**Hydraulic hexapod simulation table**

**Who needs it, and why**
- Test laboratories of vehicle, seat and engine makers replay recorded road loads on their parts.
- We build rigs for them to order and need a hydraulic hexapod: a platform that six hydraulic legs carry and shake in all six directions.
- Volume: 12 a year.

**Performance**
- Payload: 680 kg.
- Acceleration with full payload: 11 g up, 4 g in any horizontal direction.
- Vertical speed: 1.2 m/s.
- Travel from the middle, one direction at a time: ±100 mm vertical, ±150 mm along and across, ±7.5° roll and pitch, ±10° yaw.
- Road signals up to 100 Hz.

**What it must fit**
- Platform at least 1.9 x 1.6 m, with M16 threads on a 150 mm grid for existing fixtures.
- Platform face no higher than 1.65 m at mid travel.
- Everything stays within a 3.8 m square while moving.
- Mass without payload: at most 5,000 kg.
- It stands on a concrete reaction mass. M24 anchors, tightened to 200 kN each, can be set where the design needs them.
- Oil supply: 210 bar, 1,140 L/min at peak; return under 14 bar, drain under 3.5 bar. Main hoses are DN38, pilot and drain hoses DN16.
- Valves and hose flanges follow ISO or SAE patterns, so that spares can be bought anywhere.

**Duty and safety**
- Indoor test hall, fenced cell. Tests run day and night for weeks.
- Wear must not bring play into the machine between services.
- If one leg runs away with full payload, it must stop without breaking anything.
- If pressure fails, the platform comes to rest by itself and stays there.

**Cost**
- A premium product. Fidelity and uptime come before purchase price.

# The design

## What the road asks of one leg

I expect a table of about 820 kg, and six rods with their upper joints at about 340 kg. With the payload, 1,840 kg moves.

- **Force.** 11 g up plus gravity takes 12 x 9.81 x 1,840 = 217 kN. The legs lie flattest at the bottom of travel, where 80% of their force points up, so each must push 45 kN.
- **Speed.** Near the top, 1.2 m/s of table is 1.04 m/s in each leg.
- **Stroke.** Pitch asks most: ball distances of 1,061 to 1,249 mm.

## Slope, cylinder, table and base

The feet stand in three pairs. Each foot's ball is 987 mm out and 198 mm to one side of its pair's centre line. The upper balls are 816 mm out and 142 mm to the side. At mid travel a leg measures 1,152 mm between balls and rises at 57°.

| Choice | Alternative at the brief's limits | Why it loses |
|---|---|---|
| Legs at 57° | 45°, same length | 10.2 g up at the bottom of travel |
| | 70° | The horizontal share of leg force falls from 0.55 to 0.34, and about 5 g sideways becomes 3 g |
| Double-ended cylinder | Single-ended, 45 mm rod | Even if a pull of 36 kN were enough, its full side takes 214 L/min, or 1,280 for six legs; the supply gives 1,140 |
| Welded box table | Plain 120 mm aluminium plate | It weighs 1,320 kg, so only 9.7 g is left; over the keel it has under a fifth of the box's stiffness |
| 38 mm base plate on grout | 100 mm plate | Adds 1,660 kg and takes the machine to about 5.6 t |

## A cylinder without sticking seals

A 90.5 mm bore around a 69.75 mm rod leaves 2,612 mm². At 210 − 14 = 196 bar that gives 51 kN against the 45 needed. I design the structure for 54 kN.

At 1.04 m/s a leg takes 163 L/min. A valve rated 160 L/min at 70 bar then uses about 73 bar, and at most 123 bar remains for force. The valve sits on a manifold on the cylinder, because long oil columns would soften the leg.

Seal friction would distort small signals, so the piston has no seal. The rod floats in two hydrostatic bearings of eight pockets; only a low-pressure lip seal and a wiper at each end touch it. I estimate 35 kN of side capacity for each bearing, still to be tested. Friction in the ball joints asks about 2 kN.

The stroke between stops is 252 mm. The last 20 mm at each end is a cushion: the piston passes the port gallery and shuts oil in. That leaves 212 mm for work.

## Twelve joints that may not rattle

A plain ball joint opens as it wears and then knocks at every reversal. Here a 120 mm ball sits between two bronze seats. The outer seat is fixed; two disc springs press the inner one on with about 65 kN, more than the 54 kN that a leg can push. At 23 kN/mm the joint absorbs about 0.45 mm of wear before play can start.

The outer seat carries 65 kN on 2,330 mm², or 28 MPa, and 51 MPa while the leg pulls. The price is friction, estimated at 1,000 N m per joint. It also keeps the cylinder from turning.

An M36 stud, drawn to 250 kN by a jackbolt nut, clamps each ball. A small wrench is enough.

## A light table on a thin base

The top is one aluminium plate, 2,175 x 1,870 x 47.6 mm. Webs, skirts and sloping belly plates of 9.5 mm close it into a box that is deepest in the middle. Steel inserts carry the M16 threads. Three milled bosses hold the upper joints.

Two legs can pull a pedestal up with 2 x 54 x 0.87 = 94 kN. Three anchors of 200 kN hold it.

## Materials and processes at 12 a year

Nothing here repays a mould or pattern, so every piece comes from plate, bar or tube.

| Pieces | Material | Process |
|---|---|---|
| Base plate, tip | Mild steel S235 | Flame-cut; the tip is welded on, as our cutting table is 2,000 mm wide |
| Pedestals | S235 | Milled, then welded on |
| Top plate | Aluminium 6061-T6 | Faced, and its grid drilled, after welding, on a jobbing shop's portal mill |
| Webs, skirts, belly plates, boss drums | 6061-T6 | Cut from plate, the drums rolled; welded |
| Posts | 6061-T6 tube | Sawn |
| Joint bosses | 6061-T6 | Milled before welding; the balls' measured places go into the controller |
| Barrel, piston rod | Alloy steel 42CrMo4 | Milled round and ground; bore honed, rod chromed |
| Joint flanges, rings, balls, collars, feet, tail housings | 42CrMo4 | Turned; balls hardened and ground |
| Bearing heads | Aluminium 7075-T6 | Turned, milled |
| Seats | Phosphor bronze | Turned, lapped to their ball |
| Leg manifolds, distribution block | Steel C45 | Milled, drilled |

Bought: three-stage servo valves to ISO 10372-06-05, position and pressure transducers, disc springs, hoses with SAE J518 flanges and a 3.5 L accumulator.

## Oil and signals to moving legs

A block in the middle of the base feeds all six legs. Each has a DN25 pressure hose and a DN25 return hose, in hanging loops, and DN8 lines for pilot feed and drain. I estimate that 1,000 mm of pressure hose and 1,040 mm of return hose reach with the legs on any stop. Four signal leads per leg draw their slack from the base. Supply hoses (DN38 for pressure and return, DN16 for pilot feed and drain) and leads end at one panel.

## Building and servicing it

1. Weld tip, pedestals and hose panel to the base plate.
2. Weld the table upside down, then face and drill its top and fit the inserts.
3. Build the joints and legs, and test each leg alone.
4. Fit block and accumulator, bolt the legs to the pedestals and prop them.
5. Lower the table and bolt the upper flanges.
6. Level on nine jacking screws, grout, then tighten nine anchors from above.
7. Connect, flush with the servo valves off, then fit them and bleed.

A worn joint gets a thinner shim under its ring, which restores the springs' height.

## Check against the brief

| Target | Verdict |
|---|---|
| 680 kg, 11 g up | Met: 12.6 g at the bottom of travel, or 12.1 g after joint friction, with the payload centred |
| 4 g horizontal | Not met near the top yet: at 51 kN per leg I estimate 4.8 g along and 4.2 g across at mid travel, before joint friction. At 100 mm up the legs stand steeper, and about 3.8 g across is left after friction. Some 5% more piston area is needed, which the oil supply allows; then to be tested |
| 1.2 m/s vertical | Met: six legs take 978 L/min near the top |
| Travel | Met: ±122 mm vertical, ±177 along, ±174 across, ±9° roll, ±8.5° pitch, ±12° yaw; longer cushions will take part of the surplus |
| 100 Hz | Not shown: the oil spring resonates inside the band. How far controller and valve can make up for it has to be worked out before release, then tested |
| Platform and grid | Met: 2,175 x 1,870 mm, 168 threads |
| Height | Met: 1,457 mm |
| 3.8 m square | Met: the table sweeps at most 3.3 m |
| 5,000 kg | Met: 3,900 kg estimated |
| Anchors | Met: 94 kN against 600 kN at a pedestal |
| Return and drain pressure | To be tested |
| Standard patterns | Met at the main valve's face and the hose flanges; open at the pilot valve, whose 50 x 48 mm bolt pattern isn't shown to be a standard one. A main stage that takes an ISO-pattern pilot must be chosen |
| Weeks of running without play | To be tested; fatigue of the table's welds, beside which 6061-T6 softens, is still to be calculated |
| One runaway leg | Not met yet: an estimated 340 kN against the 250 kN that clamps a ball; then to be tested |
| Loss of pressure | Legs settle on their stops; settling speed to be tested |
| Fenced cell | Relied on: the machine has no guards of its own, so the cell's gate must be in the stop circuit |
| Cost | Not costed |

The weak spots stay open:

- **Oil spring.** With oil at 1.4 GPa a leg has 2 x 1.4 x 2,612 / 126 = 58 kN/mm. The loaded table then resonates vertically at 58 Hz at most, inside the band, and the controller must compensate.
- **Cushions.** They are sized for one leg. Several running away sideways together depend on the stop circuit. Before release it must be made to trip without the controller's help, and so early that the cushions can still stop the table after what it gains until the pressure is gone; the sideways speed to trip at has to be worked out. In hot oil a single leg may still land with an estimated 340 kN. Twelve head screws at 35 kN hold 420, but a pull above the 250 kN that clamps a ball could part that joint for a moment. Before release the cushions must be lengthened until a hot leg lands well below that; by how much is still to be calculated. Pitch takes only 188 of the 212 mm for work, so there is room. The model still has the 20 mm cushions and lacks the independent trip.
- **Supply bore.** At 1,140 L/min oil passes the 32 mm unions at 24 m/s. That suits short peaks only. The pressure lost there must be worked out, and wider unions fitted if it lifts the return above 14 bar.

design.py (build123d, millimetres) builds the pieces and their assembly, and ends with product, the parts list, where each made piece names the folder of its shop programs. Its other words: bodies: what moves as one, the first standing still; joins: how the copies of a body hold; joints: a tree, each at 0 in the pose drawn; stops: copies that meet at the end of a range; loops: pins that close a linkage; cables: drawn only; order: each copy with the way it comes from, and how far; show: about six seconds of the product at work; stands: false if it is held, hung or bolted down; mounted: what a wall, door or bench holds; carries: the load of its use; yearly: how many are made in a year; spec: the ratings, loads, sizes and flows of such a product; drives: what moves each axis; tools: tool points with their payload. Part 1 of 3:

FILE: design.py
"""Hydraulic hexapod simulation table: six servo cylinders on ball joints carry a welded aluminium table."""
import math
from typing import NamedTuple

from build123d import *


X, Y, Z = Vector(1, 0, 0), Vector(0, 1, 0), Vector(0, 0, 1)
ORIGIN = Vector(0, 0, 0)
UP = (Align.CENTER, Align.CENTER, Align.MIN)
THIRDS = (0, 120, 240)
EDGE_BREAK = 0.5  # on the cut edges of base, table and manifolds that a hand meets
DEBURR = 0.3  # comes off the edges of bosses and nameplates, and off the mouths of lifting holes and flange screws, and is not drawn

# ---- Axes. A ball's place is (radius, half the distance to its twin, height); a slope is (elevation, azimuth).
LOWER_BALL, LOWER_SLOPE = (987, 198, 208), (56, 130)
UPPER_BALL, UPPER_SLOPE = (816, 142, -286), (-55, 107)
PEDESTAL_ANGLES, BOSS_ANGLES = (210, 330, 90), (300, 60, 180)
LEG_SHUT, STROKE, LEG_SPIN = 1030, 252, 21
CUSHION, NEUTRAL = 20, 122.3  # the rated travel takes strokes of 20 to 232, between the two cushions; the stroke at the table's zero
TABLE_AT, TABLE_TURN, TABLE_TILT = (-86, 7, 1336), -30, (-3.0, -2.9, -2.8)
LEG_FORCE, LEG_SPEED, SUPPLY_BAR, RETURN_BAR, PAYLOAD = 54000, 1500, 210, 14, 680
PEAK_G, FOOT_CONE, HEAD_CONE = 11, 21, 25  # heave; how far a leg can lean from the axis of its lower and its upper socket

# ---- Base
BASE_T, BASE_EDGE, BASE_HALF, BASE_CORNER = 38.1, 850, 1005, 30
# The rear tip is welded on, right through, in a K groove of 45 degrees whose root is gouged out from the back, as the cutting table is 2000 wide
BASE_SEAM, ROOT_FACE = 1110, 2.1
OPENING_D, OPENING_R = 150, 765
# Nine M24 anchors, class 10.9 at 200 kN, hold it on grout to the reaction mass: one behind each pedestal, and two in open wells in its nose.
# They straddle the line of the legs' pull, and a 36 mm socket reaches each from above on the built machine
ANCHOR_D, ANCHOR_AT, EYE_R = 25, (-975, -765), 1240
WELL_AT, WELL_D, WELL_SEAT_Z = (910, 46), 60, 125  # the seat's cone takes a spherical washer, DIN 6319 C
JACK_X, JACK_Y, JACK_L, SPARE_X = (-620, 60, 745), -815, 45, (-355, -290)  # the jacking screws level it, by up to 7
# The pedestals are milled before they are welded on, as the mill travels 760
PEDESTAL_R, PEDESTAL_W, PEDESTAL_H = (857.7, 915, 1143.45), 564, 228.6  # nose, flank, back
PEDESTAL_EAVE, PEDESTAL_RAKE, RIDGE_W = 155, 22, 55
PEDESTAL_WELD, WELD_PASSES = 18, 3
BLOCK_AF, BLOCK_H = 317.5, 275
BLOCK_SCREW_R, BLOCK_SCREW_ANGLE = 152, 67  # three sunk screws go in from above, between the drillings
BLOCK_T, BLOCK_P, BLOCK_X, BLOCK_DRAIN = (36, 152), (60, 52), (28, 254), (28, 217)  # ports: sideways, height; the inlets' flanges, 95 wide, lie 100 apart
BULKHEAD_AT, BULKHEAD_ANGLE, BULKHEAD = (790, 410), 150, (260, 230, 19.05)  # hoses and leads end here
BULKHEAD_BIG, BULKHEAD_SMALL = ((-25, 168), (30, 88)), ((45, 195), (90, 195))
SOCKET_PITCH, SOCKET_Z = 42, 25
ACCU_AT, ACCU_ANGLE, ACCU_D, ACCU_Z = (398, -618), 60, 160, 100
ACCU_CLAMPS, ACCU_ENDS, CLAMP_FOOT = (0, 90), (-105, 200), 70
ACCU_DIP = 20  # the bent hose end behind the accumulator points toward the block and down, so that its hose lies in a shallow bow

# ---- Table, with its top face at z = 0
# The top is one plate. It is faced in one holding on a jobbing shop's portal mill when the table is welded, and then drilled
# The bosses are milled before welding, as the mill travels 760, and their balls' measured places go into the controller
TOP_L, TOP_W, TOP_T = 2175, 1870, 47.625
GRID, GRID_COUNT, LIFT_X = 150, (14, 12), 665
INSERT_D, INSERT_L = 24, 24
PLATE_T, SKIRT_Z, SEAM_RISE = 9.53, -140, 3  # plate thickness
POST_X, POST_Y, SIDE_POST_X, POST_D, POST_WALL, POST_Z = 985, 778, -220, 95.25, 19.05, -160
KEEL_R, KEEL_Z, KEEL_POST_D, KEEL_POST_WALL, KEEL_POST_Z = 420, -342, 152.4, 12.7, -362
BOSS_R, BOSS_D, BOSS_GAP, BOSS_BOTTOM, DRUM_Z = 810, 438.15, 1.5, -345, -160
# A boss is a cup that stands on the top plate, on two dowels, and is welded to it in a bevel before its drum goes over it
BOSS_ROOM_D, BOSS_FLOOR, BOSS_BEVEL, BOSS_VENT = 374, -140, 12, (6, 165, -90)
DOWEL_D, DOWEL_L, DOWEL_R, DOWEL_ANGLE = 10, 30, 197, 70
TABLE_WELD, SEAM_WELD, BELLY_WELD = 6, 4.5, (22, 6)  # the last: a bead's width and crown
BOSS_CHAMFER_Z, BELLY_AT_BOSS = -255, -100
NAMEPLATE, NAMEPLATE_EDGE, VENT_D, FACET_VENT = (240, 78, 1.52), 6, 10, (45, 22)

# ---- Ball joint, about the ball's centre
BALL_R, BALL_POLE, BALL_SHOULDER = 60, -48, 50
# A jackbolt nut in the ball's back draws the stud to 250 kN with a small wrench, and so clamps ball and collar to the rod, or the ball to the foot
STUD_D, STUD_PITCH, STUD_BACK, STUD_PLAY, NUT_Z, NUT_ROOM_D = 36, 2, -38, 0.2, 5, 70
STUDS = {"Foot stud": 125, "Ball stud": 160}
SOCKET_D, SOCKET_BACK, SOCKET_FACE, SOCKET_SCREW_R = 254, -59, -1, 110
SOCKET_ROOM_D, PILOT_D, PILOT_H, PILOT_PLAY = 96, 166, 15, 0.5  # the nut is reached through the socket's open back and the springs
EJECT_D, EJECT_R, GREASE_Z = 6.6, 55, -17  # four holes hold the flange for milling
LOWER_NIPPLE, UPPER_NIPPLE = {1: 180, -1: 120}, {1: 150, -1: -90}  # how the flanges of a left and a right leg are turned on their screws
# The seats are lapped to their ball. The outer one is pressed into the ring and bears from 8 to 29 degrees, with 26 MPa, and 47 at a pull of 54 kN; the inner one slides in the flange and centres itself on the ball
SEAT_D, SEAT_PRESS, SEAT_NOSE_D = 128, 0.11, 117
SLIDE_D, SEAT_PLAY = 134, 0.2  # the flange's bore for the inner seat; its step down to the springs' room is the seat's stop
INNER_SEAT, OUTER_SEAT = (-22, -41, -49, -49), (8, 29.5, 27, 30)  # its wide end, the end of its hollow, its shoulder, its narrow end
GREASE_GROOVE, GREASE_WAYS, GREASE_WAY_D = (7, 2, 2), 4, 3.969  # from the seat's wide end, wide, deep
# Two disc springs in series, 23 kN/mm, press the inner seat on with 65 kN. That is more than the leg pushes, so the joint has no play, and stays so through 0.45 of wear
# or growth with heat. The shim sets their height, and a thinner one restores it. Under a blow from the cushion the seat lands on a shoulder
DISC_SPRING, SPRING_FITTED, SPRING_ROOM_D, SEAT_STOP, SHIM_T = (125, 71, 8, 10.4), 9.05, 126, 0.3, 1  # outside, bore, thickness, free height
RING_D, RING_FACE, RING_MOUTH_D, RING_SCREW_R = 182, 33, 113, 77
WIPER_D, WIPER_H = 118, 2
SCREWS, SCREW_PHASE, HEAD_SEAT_D, HEAD_SEAT = 12, 15, 20, 13
COLLAR_D, COLLAR_H = 64, 30
FIT, LEAD = 0.04, 1  # play of a spigot, taken off the shaft; lead-in chamfer

# ---- Leg, along z from the lower ball
LEG_D, LEG_SCREW_R, WAIST_D, NECK_D = 172, 72, 127, 108
FOOT_Z, FOOT_SEAM, FOOT_CONE_D = 65, 88, 84  # the foot stays 2 clear of its retaining ring with the legs on any of their stops
TAIL_CONE, TAIL_FLANGE, TAIL_END, TAIL_BORE, TAIL_ROOM_D, TAIL_ROOM_Z = (147, 210), 340, 360, 76.2, 92, 131
SPIGOT_H, SPIGOT_PLAY, LEAD_OUT_Z = 3, 0.14, 105
BREATHER_D, BREATHER_ANGLE = 10, -120  # lets out the litre of air that the rod's tail displaces, and leaked oil
TAIL_TURNS = (120, 120, 120, -120, 120, -120)  # where each leg's transducer lead comes out
# Barrel and rod are one piece each. They are milled round and then ground, as the lathe takes 300 between centres
BODY_MID, BODY_HALF, WAIST_HALF, CONE_END, WAIST_BLEND, FLAT_X = 655, 245, 65, 105, 10, 80
BORE_D, PORT_GALLERY = 90.5, (102, 19)  # diameter, width
# A head's sleeve has three steps, so that no O-ring is squeezed as it passes a port: diameter, its ring, where the barrel's step ends
SLEEVE_STEPS, STEP_LEAD = ((114, 9, 25), (112, 31.5, 70), (110, 78, 96)), 30
HEAD_T, SLEEVE_L, WEEP_Z = 50, 93, -34
# Bearing: the rod's chrome leaves a gap of 0.04, and of 0.03 under the feed's pressure; with jets of 0.3 it takes 2.3 L/min and carries 35 kN across the rod
BEARING_D, CLEAR_D, GALLERY_D, JET_D = 69.87, 70.6, 105, 0.3
DRAIN_GROOVE, FEED_GROOVE = (16, 26), (36, 68)
POCKETS, POCKET_SPAN, POCKET_D, POCKET_R, JET_Z = 8, (35, 80), 25, 25, 60
SEAL_GROOVE, SCRAPER_GROOVE, DRAIN_D = (80, -30, -21), (78, -45, -40), 76  # diameter, from, to
SCRAPER_MOUTH_D, SCRAPER_H = 75.5, 8  # the wiper's housing is of ISO 6195 type A: its lip points outward and stands 1 proud of the mouth
RING_CORD, RING_GROOVE = 3, (4.15, 2.35)  # width, depth
# PTFE back-up rings keep the O-rings out of the sleeve's gap: one behind each, toward the flange (-1). The inner O-ring has the feed on one side and up to 650 bar on the other, and so has two
BACKUP_T, BACKUP_SIDES, BACKUP_SCARF = 1.4, ((-1,), (-1,), (-1, 1)), (30, 0.3)  # the cut's angle and gap
ROD_D, ROD_FILLET, ROD_CHAMFER = 69.75, 5, 1.5
ROD_HALF = BODY_HALF + HEAD_T + STROKE / 2
# Cushion: past the port's gallery the piston shuts oil into the steel bore. Its chrome leaves a gap of 0.07, which with its taper slows a runaway leg, moving 1000 kg
# at the 1.6 m/s that its valve can feed, to 0.3 m/s at 510 bar (650 in cold oil): 290 kN on a head whose screws hold 420. A check valve lets the oil back in
PISTON_D, PISTON_TAPER, PISTON_GROOVES, BALANCE_GROOVE = 90.32, (0.05, 15), (-3, 3), (9.525, 0.4)  # a groove's round, and its depth
PISTON_L = 2 * (BODY_HALF - SLEEVE_L) - STROKE
CHECK_VALVE = (14, 1.5, 12)
LVDT_D, LVDT_END, LVDT_FLANGE, LVDT_SCREW_R = 22, 450, (62, 6), 25
CARRIER_THREAD, CARRIER_L, CORE_SPAN = (33, 2, 16), 356, (10, 90)  # from the rod's tail: the core stays in the coils over the whole stroke

# ---- Leg manifold, in the leg's directions
VALVE_X, MANIFOLD_HALF, MANIFOLD_END = 192, 66, BODY_HALF - 2
MAIN_X, MAIN_Z = 120, 66
LINE_X, LINE_Y = 155, 46  # four lines run along the block: A and B in the middle, the bearings' feed at -y and their drain at +y
PORT_Z, CHECK_Z, FEED_Z, DRAIN_Z = 121, 148, 205, 224
TEST_X, FEED_TEST_X, DRAIN_TEST_X, SPARE_Y = 99, 100, 91, 40
MOUNT_Y, MOUNT_Z, MOUNT_SEAT = 22, (113, 184), 62
SENSOR_AT = (-8, -152)
SLANT_D, SLANT_SPOT = 8.5, (9.2, 3.5)  # feed and drain run aslant to their lines, each from a spot face that is square to its drill: diameter, depth
# ISO 10372-06-05: four ports, four M10, the pilot's ports X and Y, and the hole for the locating pin
VALVE_PORT_R, VALVE_PORT_D, VALVE_BOLTS, PILOT_Y, VALVE_PIN = 25.4, 15, (85.7, 73), 45.4, (-19.05, -25.4)
VALVE, VALVE_SEAT, SPOOL_Z = (142, 104, 80), 15, 46
CAN_D, CAN_END, CAN_PLUG, PILOT_VALVE, PILOT_CAP_H = 76, 155, 132, (72, 66, 42), 38
PILOT_BOLTS, CAN_THREAD, SPOOL_D, SPOOL_PITCH, PLUG_L = (50, 48), (20, 1.5, 8), 20, 22, 58
RATING_PLATE = (62, 30, 0.8)


class Flange(NamedTuple):
    """A four-bolt port to SAE J518 code 62, with the bent hose end that it takes."""
    bolts: tuple
    size: tuple
    screw: int
    head_d: float
    tube_d: float
    bore: float
    ring: tuple
    bend: tuple  # straight, radius, angle
    ferrule: tuple


MAIN_PORT = Flange((57.2, 27.8), (81, 70, 24), 12, 47.6, 34, 24, (33, 2.8), (62, 40, 90), (46, 90))  # 1 inch
INLET_PORT = Flange((79.4, 36.5), (113, 95, 30), 16, 63.5, 50, 36, (47, 2.8), (75, 110, 30), (70, 120))  # 1 1/2 inch
FLANGE_HEAD_H, ELBOW_DIP, FEED_DIP = 10, 32, 60
HOSE_END_L, HOSE_NUT_AF, SUPPLY_END_L, SMALL_END_L, SMALL_ARM = 95, 41, 130, 70, (22, 85)
FEED_STALK = 28  # the feed's elbow stands on a long hexagon
MAIN_HOSE, SUPPLY_HOSE, FEED_HOSE, SMALL_HOSE, LEAD_D = 40, 60, 26, 16, 7
UNION_L = 45  # unions and sockets reach through the bulkhead, so that the supply's hoses and cables screw on outside
TIE_D, TIE_W = 18.5, 4.5
BAND_T, BAND_W, BAND_AT = 1.5, 20, (25, 125)  # two bands hold a hose's sleeve, so far from its ferrules at the block and at the leg


# ---------------------------------------------------------------- helpers
def polar(r, angle, z=0):
    return Vector(r * math.cos(math.radians(angle)), r * math.sin(math.radians(angle)), z)


def slope(elevation, azimuth):
    return polar(math.cos(math.radians(elevation)), azimuth, math.sin(math.radians(elevation)))


def plan(v):
    return Vector(v.X, v.Y, 0)


def handed(v, side):
    """The point or direction on the side +1, or its mirror image in y on the side -1."""
    v = Vector(v)
    return Vector(v.X, side * v.Y, v.Z)


def spot(at, z, x=None):
    """A place with its z along z, and its x as near to x as can be."""
    z = Vector(z).normalized()
    x = Vector(x) if x is not None else (X if abs(z.X) < 0.9 else Y)
    return Plane(Vector(at), x - z * x.dot(z), z).location


def point(place, *at):
    return (place * Pos(Vector(*at))).position


def way(place, *along):
    return (point(place, *along) - place.position).normalized()


def outline(points, plane=Plane.XZ):
    """A sketch through points: by default the half section (radius, z) of a turned piece.
    A third number is the radius of the arc that arrives at its point."""
    with BuildSketch(plane) as sketch:
        with BuildLine():
            for a, b in zip(points, [*points[1:], points[0][:2]]):
                if len(b) == 3:
                    RadiusArc(a[:2], b[:2], b[2])
                elif math.dist(a[:2], b) > 1e-6:
                    Line(a[:2], b)
        make_face()
    return sketch.sketch


def hexagon(across_flats, z):
    with BuildSketch(Plane.XY.offset(z)) as sketch:
        RegularPolygon(across_flats / 2, 6, major_radius=False)
    return sketch.sketch


def groove(inner_d, outer_d, z0, z1):
    """The half section of a ring groove, to be revolved."""
    return outline([(inner_d / 2, z0), (outer_d / 2, z0), (outer_d / 2, z1), (inner_d / 2, z1)])


def on_ball(z, r=BALL_R):
    return math.sqrt(r * r - z * z), z


class Bore(NamedTuple):
    """A drilled hole. Where it is tapped, thread is (diameter, pitch, depth); tip is the drill's angle."""
    at: Vector
    way: Vector
    d: float
    depth: float
    thread: tuple = ()
    tip: int = 118

    def seat(self, sunk=0, x=None):
        """The place of a screw, plug or fitting in this hole."""
        return spot(self.at + self.way * sunk, -self.way, x)


COARSE = {4: 0.7, 5: 0.8, 6: 1, 8: 1.25, 10: 1.5, 12: 1.75, 16: 2, 20: 2.5}


def tapped(at, into, d, deep, pitch=None, drilled=None, tip=118):
    pitch = pitch or COARSE[d]
    return Bore(Vector(at), Vector(into), math.floor((d - pitch) * 10 + 1e-6) / 10, drilled or deep + 2 * pitch + 0.5, (d, pitch, deep), tip)


def drilled(at, into, d, depth, tip=118):
    return Bore(Vector(at), Vector(into), d, depth, (), tip)


def screw_circle(r, z):
    return [polar(r, SCREW_PHASE + k * 360 / SCREWS, z) for k in range(SCREWS)]


def counterbored(r, z, into, through):
    """A circle of holes for sunk M12 socket screws."""
    return [hole for at in screw_circle(r, z) for hole in (drilled(at, into, HEAD_SEAT_D, HEAD_SEAT, 180), drilled(at, into, 13, through + 1))]


def drill(holes):
    """Cuts the holes from the part that is being built."""
    drills = []
    for hole in holes:
        r, lead = hole.d / 2, 2 if hole.thread else 0.5
        mouth = [(hole.thread[0] / 2, -lead), (hole.thread[0] / 2, min(hole.thread[2], hole.depth)), (r, min(hole.thread[2], hole.depth))] if hole.thread else [(r, -lead)]
        cone = r / math.tan(math.radians(hole.tip / 2)) if hole.tip < 180 else 0
        section = outline([(0, -lead), *mouth, (r, hole.depth), (0, hole.depth + cone)], Plane(spot(hole.at, hole.way) * Plane.XZ.location))
        drills.append(revolve(section, Axis(hole.at, hole.way), mode=Mode.PRIVATE))
    if drills:
        add(drills, mode=Mode.SUBTRACT)


# ---------------------------------------------------------------- ball joints
SOCKET_OUTSIDE = [(PILOT_D / 2 - PILOT_H - FIT, SOCKET_BACK - PILOT_H), (PILOT_D / 2 - FIT, SOCKET_BACK), (SOCKET_D / 2 - LEAD, SOCKET_BACK),
                  (SOCKET_D / 2, SOCKET_BACK + LEAD), (SOCKET_D / 2, SOCKET_FACE - LEAD), (SOCKET_D / 2 - LEAD, SOCKET_FACE)]
SEAT_SHOULDER, SPRING_FLOOR = INNER_SEAT[2] - SEAT_STOP, INNER_SEAT[2] - 2 * SPRING_FITTED
SOCKET_INSIDE = [(SLIDE_D / 2 + LEAD / 2, SOCKET_FACE), (SLIDE_D / 2, SOCKET_FACE - LEAD / 2), (SLIDE_D / 2, SEAT_SHOULDER), (SPRING_ROOM_D / 2, SEAT_SHOULDER),
                 (SPRING_ROOM_D / 2, SPRING_FLOOR), (SOCKET_ROOM_D / 2, SPRING_FLOOR), (SOCKET_ROOM_D / 2, SOCKET_BACK - PILOT_H)]
SOCKET_HOLES = counterbored(SOCKET_SCREW_R, SOCKET_FACE, -Z, SOCKET_FACE - SOCKET_BACK)
SOCKET_TAPS = [tapped(at, -Z, 12, 23) for at in screw_circle(RING_SCREW_R, SOCKET_FACE)]
SOCKET_EJECTS = [drilled(polar(EJECT_R, angle, SOCKET_BACK - PILOT_H), Z, EJECT_D, SPRING_FLOOR - SOCKET_BACK + PILOT_H + 1) for angle in range(45, 360, 90)]
# The nipple feeds the room between the two seats
SOCKET_GREASE = [tapped((SOCKET_D / 2, 0, GREASE_Z), -X, 10, 9, 1, (SOCKET_D - SLIDE_D) / 2 + 2)]


def make_socket_flange():
    with BuildPart() as part:
        revolve(outline(SOCKET_OUTSIDE + SOCKET_INSIDE))
        drill(SOCKET_HOLES + SOCKET_TAPS + SOCKET_EJECTS + SOCKET_GREASE)
    return part.part


RING_BACK, RING_SHOULDER, SEAT_HIGH = SOCKET_FACE + SHIM_T, *OUTER_SEAT[2:]
RING_OUTSIDE = [(RING_D / 2 - LEAD / 2, RING_BACK), (RING_D / 2, RING_BACK + LEAD / 2), (RING_D / 2, RING_FACE - LEAD), (RING_D / 2 - LEAD, RING_FACE)]
RING_INSIDE = [(RING_MOUTH_D / 2 + LEAD / 2, RING_FACE), (RING_MOUTH_D / 2, RING_FACE - LEAD / 2), (RING_MOUTH_D / 2, SEAT_HIGH + WIPER_H), (WIPER_D / 2, SEAT_HIGH + WIPER_H),
               (WIPER_D / 2, RING_SHOULDER), (SEAT_D / 2, RING_SHOULDER), (SEAT_D / 2, RING_BACK + LEAD / 2), (SEAT_D / 2 + LEAD / 2, RING_BACK)]
RING_HOLES = counterbored(RING_SCREW_R, RING_FACE, -Z, RING_FACE - RING_BACK)


def make_retaining_ring():
    with BuildPart() as part:
        revolve(outline(RING_OUTSIDE + RING_INSIDE))
        drill(RING_HOLES)
    return part.part


SEATS = {"Inner seat": (SLIDE_D - SEAT_PLAY, *INNER_SEAT), "Outer seat": (SEAT_D + SEAT_PRESS, *OUTER_SEAT)}


def seat_section(name):
    """Outside and hollow of a bronze seat. The outer one has a nose that reaches past its shoulder, into the ring's mouth."""
    d, near, far, shoulder, end = SEATS[name]
    r, out, land = d / 2, math.copysign(LEAD / 2, far), on_ball(far)
    nose = [(SEAT_NOSE_D / 2, shoulder), (SEAT_NOSE_D / 2, end)] if end != shoulder else []
    return ([(r - LEAD / 2, near), (r, near + out), (r, shoulder - out), (r - LEAD / 2, shoulder), *nose],
            [(land[0], end), land, (*on_ball(near), math.copysign(BALL_R, far))])


def grease_ways(name):
    """A seat's ring groove, and the flutes that lead to it from the wide end."""
    (along, width, depth), near = GREASE_GROOVE, SEATS[name][1]
    out = math.copysign(1, near)
    r, z = on_ball(near + out * along)
    flutes = [drilled(polar(round(on_ball(near)[0]) - 1, k * 360 / GREASE_WAYS, near), Z * out, GREASE_WAY_D, along, 180) for k in range(GREASE_WAYS)]
    return (2 * round(r + depth), z - width / 2, z + width / 2), flutes


def make_seat(name):
    (outside, inside), (ring, flutes) = seat_section(name), grease_ways(name)
    with BuildPart() as part:
        revolve(outline(outside + inside))
        revolve(groove(NUT_ROOM_D, *ring), mode=Mode.SUBTRACT)
        drill(flutes)
    return part.part


def make_inner_seat():
    return make_seat("Inner seat")


def make_outer_seat():
    return make_seat("Outer seat")


def make_shim():
    with BuildPart() as part:
        with BuildSketch():
            Circle(RING_D / 2 - LEAD)
            Circle(SEAT_D / 2 + LEAD / 2, mode=Mode.SUBTRACT)
            with PolarLocations(RING_SCREW_R, SCREWS, SCREW_PHASE):
                Circle(7, mode=Mode.SUBTRACT)
        extrude(amount=SHIM_T)
    return part.part


STUD_BORE = STUD_D + STUD_PLAY
BALL_OUTSIDE = [on_ball(BALL_POLE), (BALL_R, 0, -BALL_R), (*on_ball(BALL_SHOULDER), -BALL_R)]
BALL_MOUTH = [(STUD_BORE / 2 + LEAD, BALL_SHOULDER), (STUD_BORE / 2, BALL_SHOULDER - LEAD)]
BALL_RECESS = [(STUD_BORE / 2, NUT_Z), (NUT_ROOM_D / 2 - LEAD, NUT_Z), (NUT_ROOM_D / 2, NUT_Z - LEAD, LEAD), (NUT_ROOM_D / 2, BALL_POLE)]


def make_ball():
    with BuildPart() as part:
        revolve(outline(BALL_OUTSIDE + BALL_MOUTH + BALL_RECESS))
    return part.part


COLLAR_OUTSIDE = [(COLLAR_D / 2 - LEAD / 2, 0), (COLLAR_D / 2, LEAD / 2), (COLLAR_D / 2, COLLAR_H - LEAD / 2), (COLLAR_D / 2 - LEAD / 2, COLLAR_H)]
COLLAR_INSIDE = [(STUD_BORE / 2 + LEAD, COLLAR_H), (STUD_BORE / 2, COLLAR_H - LEAD), (STUD_BORE / 2, 0)]
COLLAR_HOLES = [drilled((side * COLLAR_D / 2, 0, 0.6 * COLLAR_H), -side * X, 7, 7) for side in (1, -1)]


def make_rod_collar():
    with BuildPart() as part:
        revolve(outline(COLLAR_OUTSIDE + COLLAR_INSIDE))
        drill(COLLAR_HOLES)
    return part.part


# ---------------------------------------------------------------- legs
FOOT_TOP = FOOT_SEAM + SPIGOT_H
FOOT_OUTSIDE = [(COLLAR_D / 2, BALL_SHOULDER), (FOOT_CONE_D / 2, FOOT_Z), (LEG_D / 2 - 2 * LEAD, FOOT_Z), (LEG_D / 2, FOOT_Z + 2 * LEAD), (LEG_D / 2, FOOT_SEAM - LEAD / 2),
                (LEG_D / 2 - LEAD / 2, FOOT_SEAM), ((TAIL_ROOM_D - SPIGOT_PLAY) / 2, FOOT_SEAM), ((TAIL_ROOM_D - SPIGOT_PLAY) / 2, FOOT_TOP - LEAD / 2), ((TAIL_ROOM_D - LEAD) / 2, FOOT_TOP)]
FOOT_HOLES = counterbored(LEG_SCREW_R, FOOT_Z, Z, FOOT_SEAM - FOOT_Z)
FOOT_TAPS = [tapped(polar(LVDT_SCREW_R, angle, FOOT_TOP), -Z, 5, 12) for angle in range(45, 360, 90)]


def make_foot():
    with BuildPart() as part:
        revolve(outline([(STUD_D / 2, BALL_SHOULDER), *FOOT_OUTSIDE, (STUD_D / 2, FOOT_TOP)]))
        drill(FOOT_HOLES + FOOT_TAPS)
    return part.part


TAIL_OUTSIDE = [(LEG_D / 2 - LEAD / 2, FOOT_SEAM), (LEG_D / 2, FOOT_SEAM + LEAD / 2), (LEG_D / 2, TAIL_CONE[0]), (NECK_D / 2, TAIL_CONE[1]), (NECK_D / 2, TAIL_FLANGE - 3),
                (NECK_D / 2 + 3, TAIL_FLANGE, 3), (LEG_D / 2 - LEAD, TAIL_FLANGE), (LEG_D / 2, TAIL_FLANGE + LEAD), (LEG_D / 2, TAIL_END - LEAD / 2), (LEG_D / 2 - LEAD / 2, TAIL_END),
                ((TAIL_ROOM_D - SPIGOT_PLAY) / 2, TAIL_END), ((TAIL_ROOM_D - SPIGOT_PLAY) / 2, TAIL_END + SPIGOT_H - LEAD), ((TAIL_ROOM_D - LEAD) / 2, TAIL_END + SPIGOT_H - LEAD / 2)]
TAIL_INSIDE = [(TAIL_BORE / 2, TAIL_END + SPIGOT_H - LEAD / 2), (TAIL_BORE / 2, TAIL_ROOM_Z + 8), (TAIL_ROOM_D / 2, TAIL_ROOM_Z), (TAIL_ROOM_D / 2, FOOT_SEAM + LEAD / 2), ((TAIL_ROOM_D + LEAD) / 2, FOOT_SEAM)]
TAIL_HOLES = [drilled(at, -Z, 13, TAIL_END - TAIL_FLANGE + 1) for at in screw_circle(LEG_SCREW_R, TAIL_END)]
TAIL_TAPS = [tapped(at, Z, 12, 23) for at in screw_circle(LEG_SCREW_R, FOOT_SEAM)]
LEAD_OUT = tapped((LEG_D / 2, 0, LEAD_OUT_Z), -X, 14, 12, 1.5, (LEG_D - TAIL_ROOM_D) / 2 + 2)
BREATHER = drilled(polar(LEG_D / 2, BREATHER_ANGLE, LEAD_OUT_Z), -polar(1, BREATHER_ANGLE), BREATHER_D, LEAD_OUT.depth)


def make_tail_housing():
    with BuildPart() as part:
        revolve(outline(TAIL_OUTSIDE + TAIL_INSIDE))
        drill([*TAIL_HOLES, *TAIL_TAPS, LEAD_OUT, BREATHER])
    return part.part


ENDS = (1, -1)
CONE_ANGLE = math.atan2((LEG_D - WAIST_D) / 2, CONE_END - WAIST_HALF)
BLEND_RUN, STEP_RUN = WAIST_BLEND * math.tan(CONE_ANGLE / 2), LEAD / math.tan(math.radians(STEP_LEAD))
BARREL_OUTSIDE = [(WAIST_D / 2, 0), (WAIST_D / 2, WAIST_HALF - BLEND_RUN), (WAIST_D / 2 + BLEND_RUN * math.sin(CONE_ANGLE), WAIST_HALF + BLEND_RUN * math.cos(CONE_ANGLE), WAIST_BLEND),
                  (LEG_D / 2, CONE_END), (LEG_D / 2, BODY_HALF - LEAD / 2), (LEG_D / 2 - LEAD / 2, BODY_HALF)]
# Each seat for the sleeve: diameter, from, to, as depths below the barrel's end
BARREL_SEATS = [(d, start, end) for (d, _, end), start in zip(SLEEVE_STEPS, (0, *(step[2] for step in SLEEVE_STEPS)))]
BORE_END, CUSHION_START = BODY_HALF - SLEEVE_STEPS[-1][2], BODY_HALF - SLEEVE_L - CUSHION
BARREL_INSIDE = [*((r, BODY_HALF - depth) for d, start, end in BARREL_SEATS for r, depth in ((d / 2 + LEAD, start), (d / 2, start + STEP_RUN), (d / 2, end))),
                 (BORE_D / 2, BORE_END), (BORE_D / 2, 0)]
BARREL_GALLERY = (PORT_GALLERY[0], CUSHION_START - PORT_GALLERY[1], CUSHION_START)
BARREL_TAPS = [tapped(at, -end * Z, 12, 24) for end in ENDS for at in screw_circle(LEG_SCREW_R, end * BODY_HALF)]
CHECK_TAPS = [tapped((FLAT_X, 0, end * CHECK_Z), -X, CHECK_VALVE[0], CHECK_VALVE[2] + 3, CHECK_VALVE[1]) for end in ENDS]
BARREL_PORTS = [*(drilled((FLAT_X, 0, end * z), -X, d, FLAT_X - reach / 2 + 2) for end in ENDS
                  for z, d, reach in ((PORT_Z, 16, PORT_GALLERY[0]), (CHECK_Z, 7, SLEEVE_STEPS[2][0] - 4), (FEED_Z, 6, SLEEVE_STEPS[1][0]), (DRAIN_Z, 6, SLEEVE_STEPS[0][0]))),
                *CHECK_TAPS, *(tapped((FLAT_X, side * MOUNT_Y, end * z), -X, 10, 17.5) for end in ENDS for z in MOUNT_Z for side in (1, -1))]


def make_barrel():
    """The cylinder's body. The bore and both heads' seats are honed in line, and one flat takes the manifold."""
    with BuildPart() as part:
        revolve(outline(BARREL_OUTSIDE + BARREL_INSIDE))
        revolve(groove(BORE_D - 2, *BARREL_GALLERY), mode=Mode.SUBTRACT)
        mirror(about=Plane.XY)
        split(bisect_by=Plane.YZ.offset(FLAT_X), keep=Keep.BOTTOM)
        drill(BARREL_TAPS + BARREL_PORTS)
    return part.part


# The sleeve steps down inside its drain and feed galleries
SLEEVE_BREAKS = (0, DRAIN_GROOVE[1] - 2, FEED_GROOVE[1] - 2, SLEEVE_L - STEP_RUN)
HEAD_OUTSIDE = [(LEG_D / 2 - LEAD, -HEAD_T), (LEG_D / 2, LEAD - HEAD_T), (LEG_D / 2, -LEAD / 2), (LEG_D / 2 - LEAD / 2, 0),
                *(((step[0] - FIT) / 2, z) for k, step in enumerate(SLEEVE_STEPS) for z in SLEEVE_BREAKS[k:k + 2]), (SLEEVE_STEPS[-1][0] / 2 - LEAD, SLEEVE_L)]
HEAD_BEARING = [(BEARING_D / 2 + ROD_FILLET, SLEEVE_L), (BEARING_D / 2, SLEEVE_L - ROD_FILLET), (BEARING_D / 2, DRAIN_GROOVE[1] - 2)]
HEAD_GLAND = [(CLEAR_D / 2, DRAIN_GROOVE[1] - 2), (CLEAR_D / 2, SCRAPER_GROOVE[1] + 1), (SCRAPER_MOUTH_D / 2, SCRAPER_GROOVE[1] + 1), (SCRAPER_MOUTH_D / 2, SPIGOT_H - HEAD_T),
              (TAIL_ROOM_D / 2, SPIGOT_H - HEAD_T), (TAIL_ROOM_D / 2, LEAD / 2 - HEAD_T), ((TAIL_ROOM_D + LEAD) / 2, -HEAD_T)]
HEAD_GROOVES = [(GALLERY_D, *DRAIN_GROOVE), (GALLERY_D, *FEED_GROOVE),
                *((d - 2 * RING_GROOVE[1], *(z + side * (RING_GROOVE[0] / 2 + BACKUP_T * (side in sides)) for side in (-1, 1))) for (d, z, _), sides in zip(SLEEVE_STEPS, BACKUP_SIDES))]
HEAD_RECESSES = [SCRAPER_GROOVE, SEAL_GROOVE, (DRAIN_D, *DRAIN_GROOVE)]
HEAD_HOLES = counterbored(LEG_SCREW_R, -HEAD_T, Z, HEAD_T)
POCKET_ANGLES = [k * 360 / POCKETS for k in range(POCKETS)]
JET_HOLES = [tapped(polar(GALLERY_D / 2, angle, JET_Z), -polar(1, angle), 6, 9, None, (GALLERY_D - BEARING_D) / 2) for angle in POCKET_ANGLES]
HEAD_DRAINS = [drilled((side * GALLERY_D / 2, 0, BODY_HALF - DRAIN_Z), -side * X, 5, (GALLERY_D - DRAIN_D) / 2 + 1) for side in (1, -1)]
# A plugged port between seal and wiper, opened to see whether the seal weeps
HEAD_WEEP = tapped((LEG_D / 2, 0, WEEP_Z), -X, 8, 11, 1), drilled((LEG_D / 2, 0, WEEP_Z), -X, 4.5, (LEG_D - CLEAR_D) / 2 + 1)


def make_bearing_head():
    """Eight-pocket hydrostatic bearing with drain gallery and seal grooves. Its inner face is the piston's stop."""
    with BuildPart() as part:
        revolve(outline(HEAD_OUTSIDE + HEAD_BEARING + HEAD_GLAND))
        for root, z0, z1 in HEAD_GROOVES:
            revolve(groove(root, LEG_D, z0, z1), mode=Mode.SUBTRACT)
        for root, z0, z1 in HEAD_RECESSES:
            revolve(groove(BEARING_D - 2, root, z0, z1), mode=Mode.SUBTRACT)
        with BuildSketch(Plane.XY.offset(POCKET_SPAN[0])):
            with PolarLocations(POCKET_R, POCKETS):
                Circle(POCKET_D / 2)
        extrude(amount=POCKET_SPAN[1] - POCKET_SPAN[0], mode=Mode.SUBTRACT)
        drill([*HEAD_HOLES, *JET_HOLES, *HEAD_DRAINS, *HEAD_WEEP])
    return part.part


PISTON_EDGE = PISTON_D / 2 - PISTON_TAPER[0]
ROD_OUTSIDE = [(PISTON_D / 2, 0), (PISTON_D / 2, PISTON_L / 2 - PISTON_TAPER[1]), (PISTON_EDGE, PISTON_L / 2 - LEAD / 2), (PISTON_EDGE - LEAD / 2, PISTON_L / 2),
               (ROD_D / 2 + ROD_FILLET, PISTON_L / 2), (ROD_D / 2, PISTON_L / 2 + ROD_FILLET, ROD_FILLET), (ROD_D / 2, ROD_HALF - ROD_CHAMFER), (ROD_D / 2 - ROD_CHAMFER, ROD_HALF)]
ROD_HOLES = [tapped((0, 0, ROD_HALF), -Z, STUD_D, STUDS["Ball stud"] + STUD_BACK - BALL_SHOULDER - COLLAR_H + 4, STUD_PITCH),
             tapped((0, 0, -ROD_HALF), Z, CARRIER_THREAD[0], CARRIER_THREAD[2] + 4, CARRIER_THREAD[1], CARRIER_L + 2)]


def make_piston_rod():
    """The double-ended rod with its piston, about the piston's middle. Its tail is hollow for the transducer."""
    with BuildPart() as part:
        revolve(outline([(0, 0), *ROD_OUTSIDE, (0, ROD_HALF)]))
        mirror(about=Plane.XY)
        with Locations(*((0, 0, z) for z in PISTON_GROOVES)):
            Torus((PISTON_D + BALANCE_GROOVE[0]) / 2 - BALANCE_GROOVE[1], BALANCE_GROOVE[0] / 2, mode=Mode.SUBTRACT)
        drill(ROD_HOLES)
    return part.part


# ---------------------------------------------------------------- hydraulic blocks
LINE_PLUG, BIG_PLUG, MID_PLUG, SMALL_PLUG = (22, 1.5, 14, 27), (20, 1.5, 14, 25), (14, 1.5, 12, 19), (10, 1, 8, 14)  # DIN 908: thread, pitch, length, head
SMALL_PORT, MID_PORT, LINE_PORT, HOSE_PORT, SUPPLY_PORT = (14, 1.5, 12), (18, 1.5, 12), (22, 1.5, 14), (33, 2, 18), (48, 2, UNION_L)  # ISO 9974 ports
FEED_UNION, SOCKET_THREAD = (*LINE_PORT[:2], UNION_L), (25, 1.5, UNION_L)


def passage(at, into, d, depth, port):
    """A drilling with a port at its mouth: the tapped hole, then the drilling."""
    return tapped(at, into, port[0], port[2] + 1.5 * port[1], port[1], port[2] + 3.2 * port[1], 180 if port[0] > 25 else 118), drilled(at, into, d, depth)


def flange_bolts(place, port):
    return [point(place, i * port.bolts[0] / 2, j * port.bolts[1] / 2, 0) for i in (1, -1) for j in (1, -1)]


def flange_taps(place, port):
    return [tapped(at, -way(place, Z), port.screw, 1.6 * port.screw) for at in flange_bolts(place, port)]


# Return (+z) and pressure (-z) run right through, so that the hoses can take either side.
MAIN_PORTS = {side: [spot((MAIN_X, side * MANIFOLD_HALF, end * MAIN_Z), side * Y, Z) for end in ENDS] for side in (1, -1)}


def line(y, end, port, depth):
    """A drilling along the block, at the core size of its port."""
    return tapped((LINE_X, y, end * MANIFOLD_END), -end * Z, port[0], port[2] + 1.5 * port[1], port[1], depth),


def slanted(start, end, d):
    return drilled(start, (Vector(end) - Vector(start)).normalized(), d, (Vector(end) - Vector(start)).length)


TO_LINE, SIDE_TO_LINE = VALVE_X - LINE_X, MANIFOLD_HALF - LINE_Y
PLUGGED = {
    "Line plug": [line(side * LINE_Y, end, LINE_PLUG, MANIFOLD_END + 0.5) for side, end in ((-1, 1), (-1, -1), (1, 1))],
    "Large plug": [
        *(line(0, end, BIG_PLUG, MANIFOLD_END - VALVE_PORT_R) for end in ENDS),
        *(passage((TEST_X, MANIFOLD_HALF, end * CHECK_Z), -Y, 15, MANIFOLD_HALF, BIG_PLUG) for end in ENDS),  # test points of A and B
        *(passage((MAIN_X, side * MANIFOLD_HALF, 0), -side * Y, 12, MANIFOLD_HALF - VALVE_PORT_R, BIG_PLUG) for side in (1, -1)),  # and of pressure and return
        *(passage((LINE_X, MANIFOLD_HALF, end * CHECK_Z), -Y, 12, SIDE_TO_LINE, BIG_PLUG) for end in ENDS),  # spare ports of the drain
        *(passage((VALVE_X, SPARE_Y, end * CHECK_Z), -X, 12, TO_LINE, BIG_PLUG) for end in ENDS)],
    "Medium plug": [passage((LINE_X, side * MANIFOLD_HALF, 0), -side * Y, 8, SIDE_TO_LINE, MID_PLUG) for side in (1, -1)],
    "Small plug": [  # bleeds and gauge points
        *(passage((FEED_TEST_X, MANIFOLD_HALF, end * FEED_Z), -Y, 7, MANIFOLD_HALF + 12, SMALL_PLUG) for end in ENDS),
        *(passage((DRAIN_TEST_X, -MANIFOLD_HALF, end * DRAIN_Z), Y, 7, MANIFOLD_HALF + 7, SMALL_PLUG) for end in ENDS),
        *(passage((VALVE_X, side * LINE_Y, z), -X, 5, TO_LINE, SMALL_PLUG) for side, z in ((-1, DRAIN_Z), (1, -DRAIN_Z), (1, FEED_Z), (-1, -FEED_Z), (-1, -CHECK_Z))),
        passage(((MAIN_X + LINE_X) / 2, -MANIFOLD_HALF, -CHECK_Z), Y, 7, MANIFOLD_HALF, SMALL_PLUG)]}
FEED_INLET = passage((LINE_X, -MANIFOLD_HALF, -FEED_Z), Y, 8, SIDE_TO_LINE, SMALL_PORT)
DRAIN_OUTLET = line(LINE_Y, -1, LINE_PORT, MANIFOLD_END + 0.5)
SENSOR_PORT = passage((VALVE_X, *SENSOR_AT), -X, 5, TO_LINE, SMALL_PORT)
BIG_SEALS = [drilled((FLAT_X, 0, end * z), X, 23, 1.9, 180) for z in (PORT_Z, CHECK_Z) for end in ENDS]
SMALL_SEALS = [drilled((FLAT_X, 0, end * z), X, 15, 1.5, 180) for z in (FEED_Z, DRAIN_Z) for end in ENDS]
MOUNT_SEATS = [drilled((VALVE_X, side * MOUNT_Y, end * z), -X, 17.5, MOUNT_SEAT, 180) for z in MOUNT_Z for end in ENDS for side in (1, -1)]
VALVE_PORTS = [(-VALVE_PORT_R, 0), (0, VALVE_PORT_R), (VALVE_PORT_R, 0), (0, -VALVE_PORT_R)]  # P, B, T and A
VALVE_TAPS = [tapped((VALVE_X, i * VALVE_BOLTS[0] / 2, j * VALVE_BOLTS[1] / 2), -X, 10, 17.5) for i in (1, -1) for j in (1, -1)]
# Each starts in the middle of its seal's seat, and its spot face stays inside the seal
SLANTED_WAYS = [slanted(seal.at + X * seal.depth, (LINE_X, side * LINE_Y, seal.at.Z), SLANT_D) for seal, side in zip(SMALL_SEALS, (-1, -1, 1, 1))]
SLANT_SPOTS = [drilled(hole.at - hole.way * SLANT_SPOT[1], hole.way, SLANT_SPOT[0], 2 * SLANT_SPOT[1], 180) for hole in SLANTED_WAYS]

MANIFOLD_HOLES = [
    *(drilled((MAIN_X, MANIFOLD_HALF, end * MAIN_Z), -Y, 25, 2 * MANIFOLD_HALF + 1) for end in ENDS),
    *(hole for ports in MAIN_PORTS.values() for place in ports for hole in flange_taps(place, MAIN_PORT)),
    *(hole for holes in (*sum(PLUGGED.values(), []), FEED_INLET, DRAIN_OUTLET, SENSOR_PORT) for hole in holes),
    *(drilled((VALVE_X, y, z), -X, VALVE_PORT_D, VALVE_X - MAIN_X + 4 if y else TO_LINE) for y, z in VALVE_PORTS),
    *(drilled((VALVE_X, side * PILOT_Y, 0), -X, 5, TO_LINE) for side in (1, -1)), drilled((VALVE_X, *VALVE_PIN), -X, 8, 7),
    *VALVE_TAPS, *MOUNT_SEATS, *(seat._replace(d=11, depth=VALVE_X - FLAT_X + 1, tip=118) for seat in MOUNT_SEATS),
    *BIG_SEALS, *SMALL_SEALS, *(drilled(seal.at, X, 16, LINE_X - FLAT_X) for seal in BIG_SEALS),
    # return and pressure reach the valve's ports through the mouths of their own drillings
    *(slanted((MAIN_X, -end * MANIFOLD_HALF, end * MAIN_Z), (MAIN_X, end * VALVE_PORT_R, 0), VALVE_PORT_D) for end in ENDS),
    *SLANTED_WAYS]


def manifold_outline():
    with BuildSketch() as sketch:
        with Locations(((FLAT_X + VALVE_X) / 2, 0)):
            Rectangle(VALVE_X - FLAT_X, 2 * MANIFOLD_HALF)
        chamfer(sketch.vertices(), EDGE_BREAK)
    return sketch.sketch


def make_leg_manifold():
    with BuildPart() as part:
        extrude(manifold_outline(), MANIFOLD_END, both=True)
        chamfer(part.edges().filter_by(Plane.XY), EDGE_BREAK)
        drill(SLANT_SPOTS + MANIFOLD_HOLES)
    return part.part


def block_port(angle, port, side=1):
    """A place on one of the distribution block's six faces, with x to the side and z outward."""
    return spot(polar(BLOCK_AF / 2, angle, port[1]) + polar(side * port[0], angle + 90), polar(1, angle), polar(side, angle + 90))


def block_passage(place, d, depth, port):
    return passage(place.position, -way(place, Z), d, depth, port)


# Each level of drillings crosses itself near the middle, and so feeds all six legs
MAIN_LEVELS = (BLOCK_T, BLOCK_P)
LEG_PORTS = {port: [block_port(turn - 90, port, side) for turn in THIRDS for side in (-1, 1)] for port in (*MAIN_LEVELS, BLOCK_X, BLOCK_DRAIN)}
INLETS = [block_port(210, (0, port[1])) for port in MAIN_LEVELS]
SMALL_INLETS = [block_port(210, (0, port[1])) for port in (BLOCK_X, BLOCK_DRAIN)]
SPARE_PORTS = [block_port(330, (0, BLOCK_T[1])), spot(polar(110, 210, BLOCK_H) + polar(20, 300), Z, polar(1, 300))]
GAUGE_PORTS = [block_port(330, (0, port[1])) for port in (BLOCK_X, BLOCK_DRAIN)]
ACCU_PORT = block_port(330, (0, BLOCK_P[1]))
BIG_PORTS = [*INLETS, *SPARE_PORTS, ACCU_PORT]
BLOCK_SCREWS = [polar(BLOCK_SCREW_R, BLOCK_SCREW_ANGLE + turn) for turn in THIRDS]
BLOCK_SEATS = [drilled(at + Z * BLOCK_H, -Z, HEAD_SEAT_D, HEAD_SEAT, 180) for at in BLOCK_SCREWS]
BLOCK_HOLES = [
    *(hole for port in MAIN_LEVELS for place in LEG_PORTS[port] for hole in block_passage(place, 24 + (place.position.cross(way(place, Z)).Z > 0), 202, HOSE_PORT)),
    *(hole for port in (BLOCK_X, BLOCK_DRAIN) for place in LEG_PORTS[port] for hole in block_passage(place, 15 + (place.position.cross(way(place, Z)).Z > 0), 180, MID_PORT)),
    *(drilled(place.position, -way(place, Z), INLET_PORT.bore, 120) for place in (*INLETS, SPARE_PORTS[0], ACCU_PORT)),
    drilled(SPARE_PORTS[1].position, -Z, 20, BLOCK_H - BLOCK_T[1]),
    *(hole for place in BIG_PORTS for hole in flange_taps(place, INLET_PORT)),
    *(hole for place in SMALL_INLETS for hole in block_passage(place, 12, 130, LINE_PORT)),
    *(hole for place in GAUGE_PORTS for hole in block_passage(place, 11, 130, MID_PLUG)),
    *(drilled(at + Z * z, into, 13, BLOCK_H / 2 + 1) for at in BLOCK_SCREWS for z, into in ((0, Z), (BLOCK_H, -Z)))]


def make_distribution_block():
    with BuildPart() as part:
        extrude(hexagon(BLOCK_AF, 0), BLOCK_H)
        drill(BLOCK_HOLES + BLOCK_SEATS)
    return part.part


# ---------------------------------------------------------------- base
def socket_place(ball, normal, side):
    """A ball joint on its pedestal or boss; x points up the sloping face."""
    return spot(handed(ball, side), handed(slope(*normal), side), Z)


def socket_face(place):
    return Plane(place * Pos(0, 0, SOCKET_BACK))


def cut_socket_seat(place):
    """The conical pilot and the tapped holes in the sloping face that a socket flange stands on."""
    face = socket_face(place)
    pilot = [(0, 1), (PILOT_D / 2 + 1, 1), (PILOT_D / 2 - PILOT_H - PILOT_PLAY, -PILOT_H - PILOT_PLAY), (0, -PILOT_H - PILOT_PLAY)]
    revolve(outline(pilot, Plane(face.location * Plane.XZ.location)), Axis(face.origin, face.z_dir), mode=Mode.SUBTRACT)
    drill(socket_taps(place))


def socket_taps(place):
    return [tapped(point(place, at), -way(place, Z), 12, 23) for at in screw_circle(SOCKET_SCREW_R, SOCKET_BACK)]


PEDESTAL_SOCKETS = {side: socket_place(LOWER_BALL, LOWER_SLOPE, side) for side in (1, -1)}
PEDESTAL_PLAN = [(PEDESTAL_R[0], 0), (PEDESTAL_R[1], -PEDESTAL_W / 2), (PEDESTAL_R[2], -PEDESTAL_W / 2), (PEDESTAL_R[2], PEDESTAL_W / 2), (PEDESTAL_R[1], PEDESTAL_W / 2)]
PEDESTAL_BACK = Plane((PEDESTAL_R[2], 0, PEDESTAL_EAVE), Y, slope(PEDESTAL_RAKE, 0))
_roof = socket_face(PEDESTAL_SOCKETS[1])
PEDESTAL_RIDGE = Plane(_roof.origin + Vector(0, RIDGE_W / 2 - _roof.origin.Y, (_roof.origin.Y - RIDGE_W / 2) * _roof.z_dir.Y / _roof.z_dir.Z), Y, handed(_roof.z_dir, 0))
PEDESTAL_ANCHORS = [handed(WELL_AT, side) for side in (1, -1)]
PEDESTAL_HOLES = [drilled(at + Z * (BASE_T + PEDESTAL_H), -Z, *size) for at in PEDESTAL_ANCHORS
                  for size in ((ANCHOR_D, PEDESTAL_H + 1), (WELL_D, BASE_T + PEDESTAL_H - WELL_SEAT_Z))]


def pedestal_block():
    with BuildPart() as part:
        extrude(outline(PEDESTAL_PLAN, Plane.XY.offset(BASE_T)), PEDESTAL_H)
        for plane in (PEDESTAL_BACK, PEDESTAL_RIDGE, *map(socket_face, PEDESTAL_SOCKETS.values())):
            split(bisect_by=plane, keep=Keep.BOTTOM)
    return part.part


def pedestal_edges(block):
    """Those that turn by more than 60 degrees, and stand clear of the weld round its foot."""
    return [edge for edge in block.edges() if edge.center().Z > BASE_T + PEDESTAL_WELD
            for a, b in [[face.normal_at() for face in block.faces() if edge in face.edges()]] if a.get_angle(b) > 60]


def make_pedestal():
    with BuildPart() as part:
        add(pedestal_block())
        chamfer(pedestal_edges(part.part), EDGE_BREAK)
        for place in PEDESTAL_SOCKETS.values():
            cut_socket_seat(place)
        drill(PEDESTAL_HOLES)
    return part.part


def make_pedestal_weld():
    """The fillet round a pedestal's foot, with the crowns of its passes."""
    steps = 3 * WELD_PASSES
    with BuildPart() as part:
        for k in range(steps + 1):
            crown = 0.7 * (k % 3 > 0)
            with BuildSketch(Plane.XY.offset(BASE_T + PEDESTAL_WELD * k / steps + crown)):
                Polygon(*PEDESTAL_PLAN, align=None)
                offset(amount=PEDESTAL_WELD * (1 - k / steps) + crown + 0.5)
        loft(ruled=True)
        extrude(outline(PEDESTAL_PLAN, Plane.XY), PEDESTAL_H, mode=Mode.SUBTRACT)
    return part.part


def thrice(*points):
    return [Vector(x, y, BASE_T).rotate(Axis.Z, turn) for turn in THIRDS for x, y in points]


ACCU = Pos(*ACCU_AT, BASE_T) * Rot(0, 0, ACCU_ANGLE)
JACK_HOLES = [tapped(at, -Z, 16, BASE_T + 4) for at in thrice(*((x, JACK_Y) for x in JACK_X))]
CLAMP_TAPS = [tapped(point(ACCU, x, side * CLAMP_FOOT, 0), -Z, 8, 20) for x in ACCU_CLAMPS for side in (1, -1)]
BASE_HOLES = [*JACK_HOLES, *CLAMP_TAPS, *(tapped(at + Z * BASE_T, -Z, 12, 23) for at in BLOCK_SCREWS),
              *(drilled(at, -Z, ANCHOR_D, BASE_T + 1) for at in thrice(ANCHOR_AT)),
              *(drilled(at.rotate(Axis.Z, angle) + Z * BASE_T, -Z, ANCHOR_D, BASE_T + 1) for angle in PEDESTAL_ANGLES for at in PEDESTAL_ANCHORS),
              *(tapped(at, -Z, 20, BASE_T + 5) for at in thrice((0, EYE_R))),
              *(tapped((x, JACK_Y, BASE_T), -Z, 12, BASE_T + 4) for x in SPARE_X)]


def base_outline():
    with BuildSketch() as sketch:
        Polygon(*((p.X, p.Y) for p in thrice((-BASE_HALF, -BASE_EDGE), (BASE_HALF, -BASE_EDGE))), align=None)
        fillet(sketch.vertices(), BASE_CORNER)
        with PolarLocations(OPENING_R, 3, 90):
            Circle(OPENING_D / 2, mode=Mode.SUBTRACT)
    return sketch.sketch


def base_slab():
    """Plate and tip as one, with the top edges broken."""
    with BuildPart() as part:
        extrude(base_outline(), BASE_T)
        chamfer(part.edges().group_by(Axis.Z)[-1], EDGE_BREAK)
    return part.part


def make_base_plate():
    with BuildPart() as part:
        add(base_slab())
        split(bisect_by=Plane.ZX.offset(BASE_SEAM), keep=Keep.BOTTOM)
        drill([hole for hole in BASE_HOLES if hole.at.Y < BASE_SEAM])
    return part.part


SEAM_BEVELS = [Plane((0, BASE_SEAM, (BASE_T + side * ROOT_FACE) / 2), X, slope(side * 45, -90)) for side in (1, -1)]


def make_base_tip():
    with BuildPart() as part:
        add(base_slab())
        split(bisect_by=Plane.ZX.offset(BASE_SEAM), keep=Keep.TOP)
        for bevel in SEAM_BEVELS:
            split(bisect_by=bevel, keep=Keep.BOTTOM)
        drill([hole for hole in BASE_HOLES if hole.at.Y > BASE_SEAM])
    return part.part


def make_base_weld():
    """What fills one half of the K groove, dressed flush."""
    with BuildPart() as part:
        extrude(base_outline(), BASE_T)
        for plane in (Plane.ZX.offset(BASE_SEAM), SEAM_BEVELS[0]):
            split(bisect_by=plane, keep=Keep.TOP)
    return part.part


SOCKET_XS = [(2.5 - k) * SOCKET_PITCH for k in range(6)]
BULKHEAD_HOLES = [tapped((x, y, 0), Z, d, BULKHEAD[2] + 2 * pitch, pitch)
                  for spots, (d, pitch, _) in ((BULKHEAD_BIG, SUPPLY_PORT), (BULKHEAD_SMALL, FEED_UNION), ([(x, SOCKET_Z) for x in SOCKET_XS], SOCKET_THREAD)) for x, y in spots]


def make_bulkhead():
    with BuildPart() as part:
        with BuildSketch() as plate:
            Rectangle(*BULKHEAD[:2], align=(Align.CENTER, Align.MIN))
            fillet(plate.vertices().group_by(Axis.Y)[-1], 15)
        extrude(amount=BULKHEAD[2])
        drill(BULKHEAD_HOLES)
    return part.part


# ---------------------------------------------------------------- table
class Node(NamedTuple):
    """A post or boss where plates meet: the belly's point on its axis, and its radius."""
    at: Vector
    r: float

    def on(self, side, turn=0):
        return Node(handed(self.at, side).rotate(Axis.Z, turn), self.r)


DRUM_R = BOSS_D / 2 + BOSS_GAP + PLATE_T
NOSE, FRONT, SIDE, REAR = (Node(Vector(x, y, SKIRT_Z + SEAM_RISE), POST_D / 2) for x, y in ((POST_X, 0), (POST_X, -POST_Y), (SIDE_POST_X, -POST_Y), (-POST_X, -POST_Y)))
SIDE_BOSS, REAR_BOSS = (Node(polar(BOSS_R, angle, BELLY_AT_BOSS), DRUM_R) for angle in (300, 180))
KEEL_FRONT, KEEL_SIDE = (Node(polar(KEEL_R, angle, KEEL_Z), KEEL_POST_D / 2) for angle in (0, 240))
KEEL_EDGE = Node((KEEL_FRONT.at + KEEL_SIDE.at) / 2, PLATE_T / 2)
BOTH_SIDES, ALL_ROUND = [(1, 0), (-1, 0)], [(1, turn) for turn in THIRDS]
SIX_TIMES = [(side, turn) for turn in THIRDS for side in (1, -1)]
# Each plate: the nodes that it lies between, and its copies as (side, turn)
SKIRTS = {"Nose skirt": ((FRONT, NOSE), BOTH_SIDES), "Front skirt": ((SIDE_BOSS, FRONT), BOTH_SIDES), "Middle skirt": ((SIDE, SIDE_BOSS), BOTH_SIDES),
          "Side skirt": ((REAR, SIDE), BOTH_SIDES), "Rear skirt": ((REAR_BOSS, REAR), BOTH_SIDES)}
WEBS = {"Nose web": ((KEEL_FRONT, NOSE), [(1, 0)]), "Front web": ((KEEL_FRONT, FRONT), BOTH_SIDES), "Side web": ((KEEL_SIDE, SIDE), BOTH_SIDES),
        "Rear web": ((KEEL_SIDE, REAR), BOTH_SIDES), "Boss web": ((KEEL_FRONT, SIDE_BOSS), SIX_TIMES), "Keel web": ((KEEL_FRONT, KEEL_SIDE), ALL_ROUND),
        "Radial web": ((KEEL_EDGE, SIDE_BOSS), ALL_ROUND)}
FACETS = {"Nose facet": ((FRONT, NOSE, KEEL_FRONT), BOTH_SIDES), "Front facet": ((SIDE_BOSS, FRONT, KEEL_FRONT), BOTH_SIDES),
          "Boss facet": ((SIDE_BOSS, KEEL_FRONT, KEEL_EDGE), SIX_TIMES), "Middle facet": ((SIDE, SIDE_BOSS, KEEL_SIDE), BOTH_SIDES),
          "Side facet": ((REAR, SIDE, KEEL_SIDE), BOTH_SIDES), "Rear facet": ((REAR_BOSS, REAR, KEEL_SIDE), BOTH_SIDES),
          "Keel plate": ((KEEL_SIDE, KEEL_FRONT, KEEL_SIDE.on(-1)), [(1, 0)])}
NAMEPLATE_X = {"Nose skirt": 605, "Middle skirt": 222}  # a nameplate's middle, along its skirt
NAMEPLATE_Y = (SKIRT_Z - TOP_T) / 2
NAMEPLATE_HOLES = [(i * (NAMEPLATE[0] / 2 - NAMEPLATE_EDGE), j * (NAMEPLATE[1] / 2 - NAMEPLATE_EDGE)) for i in (1, -1) for j in (1, -1)]
VENTS = {"Front skirt": -22, "Side skirt": 22, "Middle skirt": 22}  # from the far (-) or near (+) end


def wall_place(a, b):
    """An upright plate from node a toward node b: x along it, y up, z through it."""
    along = plan(b.at - a.at).normalized()
    return spot(plan(a.at) - along.cross(Z) * PLATE_T / 2, along.cross(Z), along)


def skirt_taps(name):
    return [tapped((NAMEPLATE_X[name] + x, NAMEPLATE_Y + y, PLATE_T), -Z, 4, PLATE_T + 2) for x, y in NAMEPLATE_HOLES] if name in NAMEPLATE_X else []
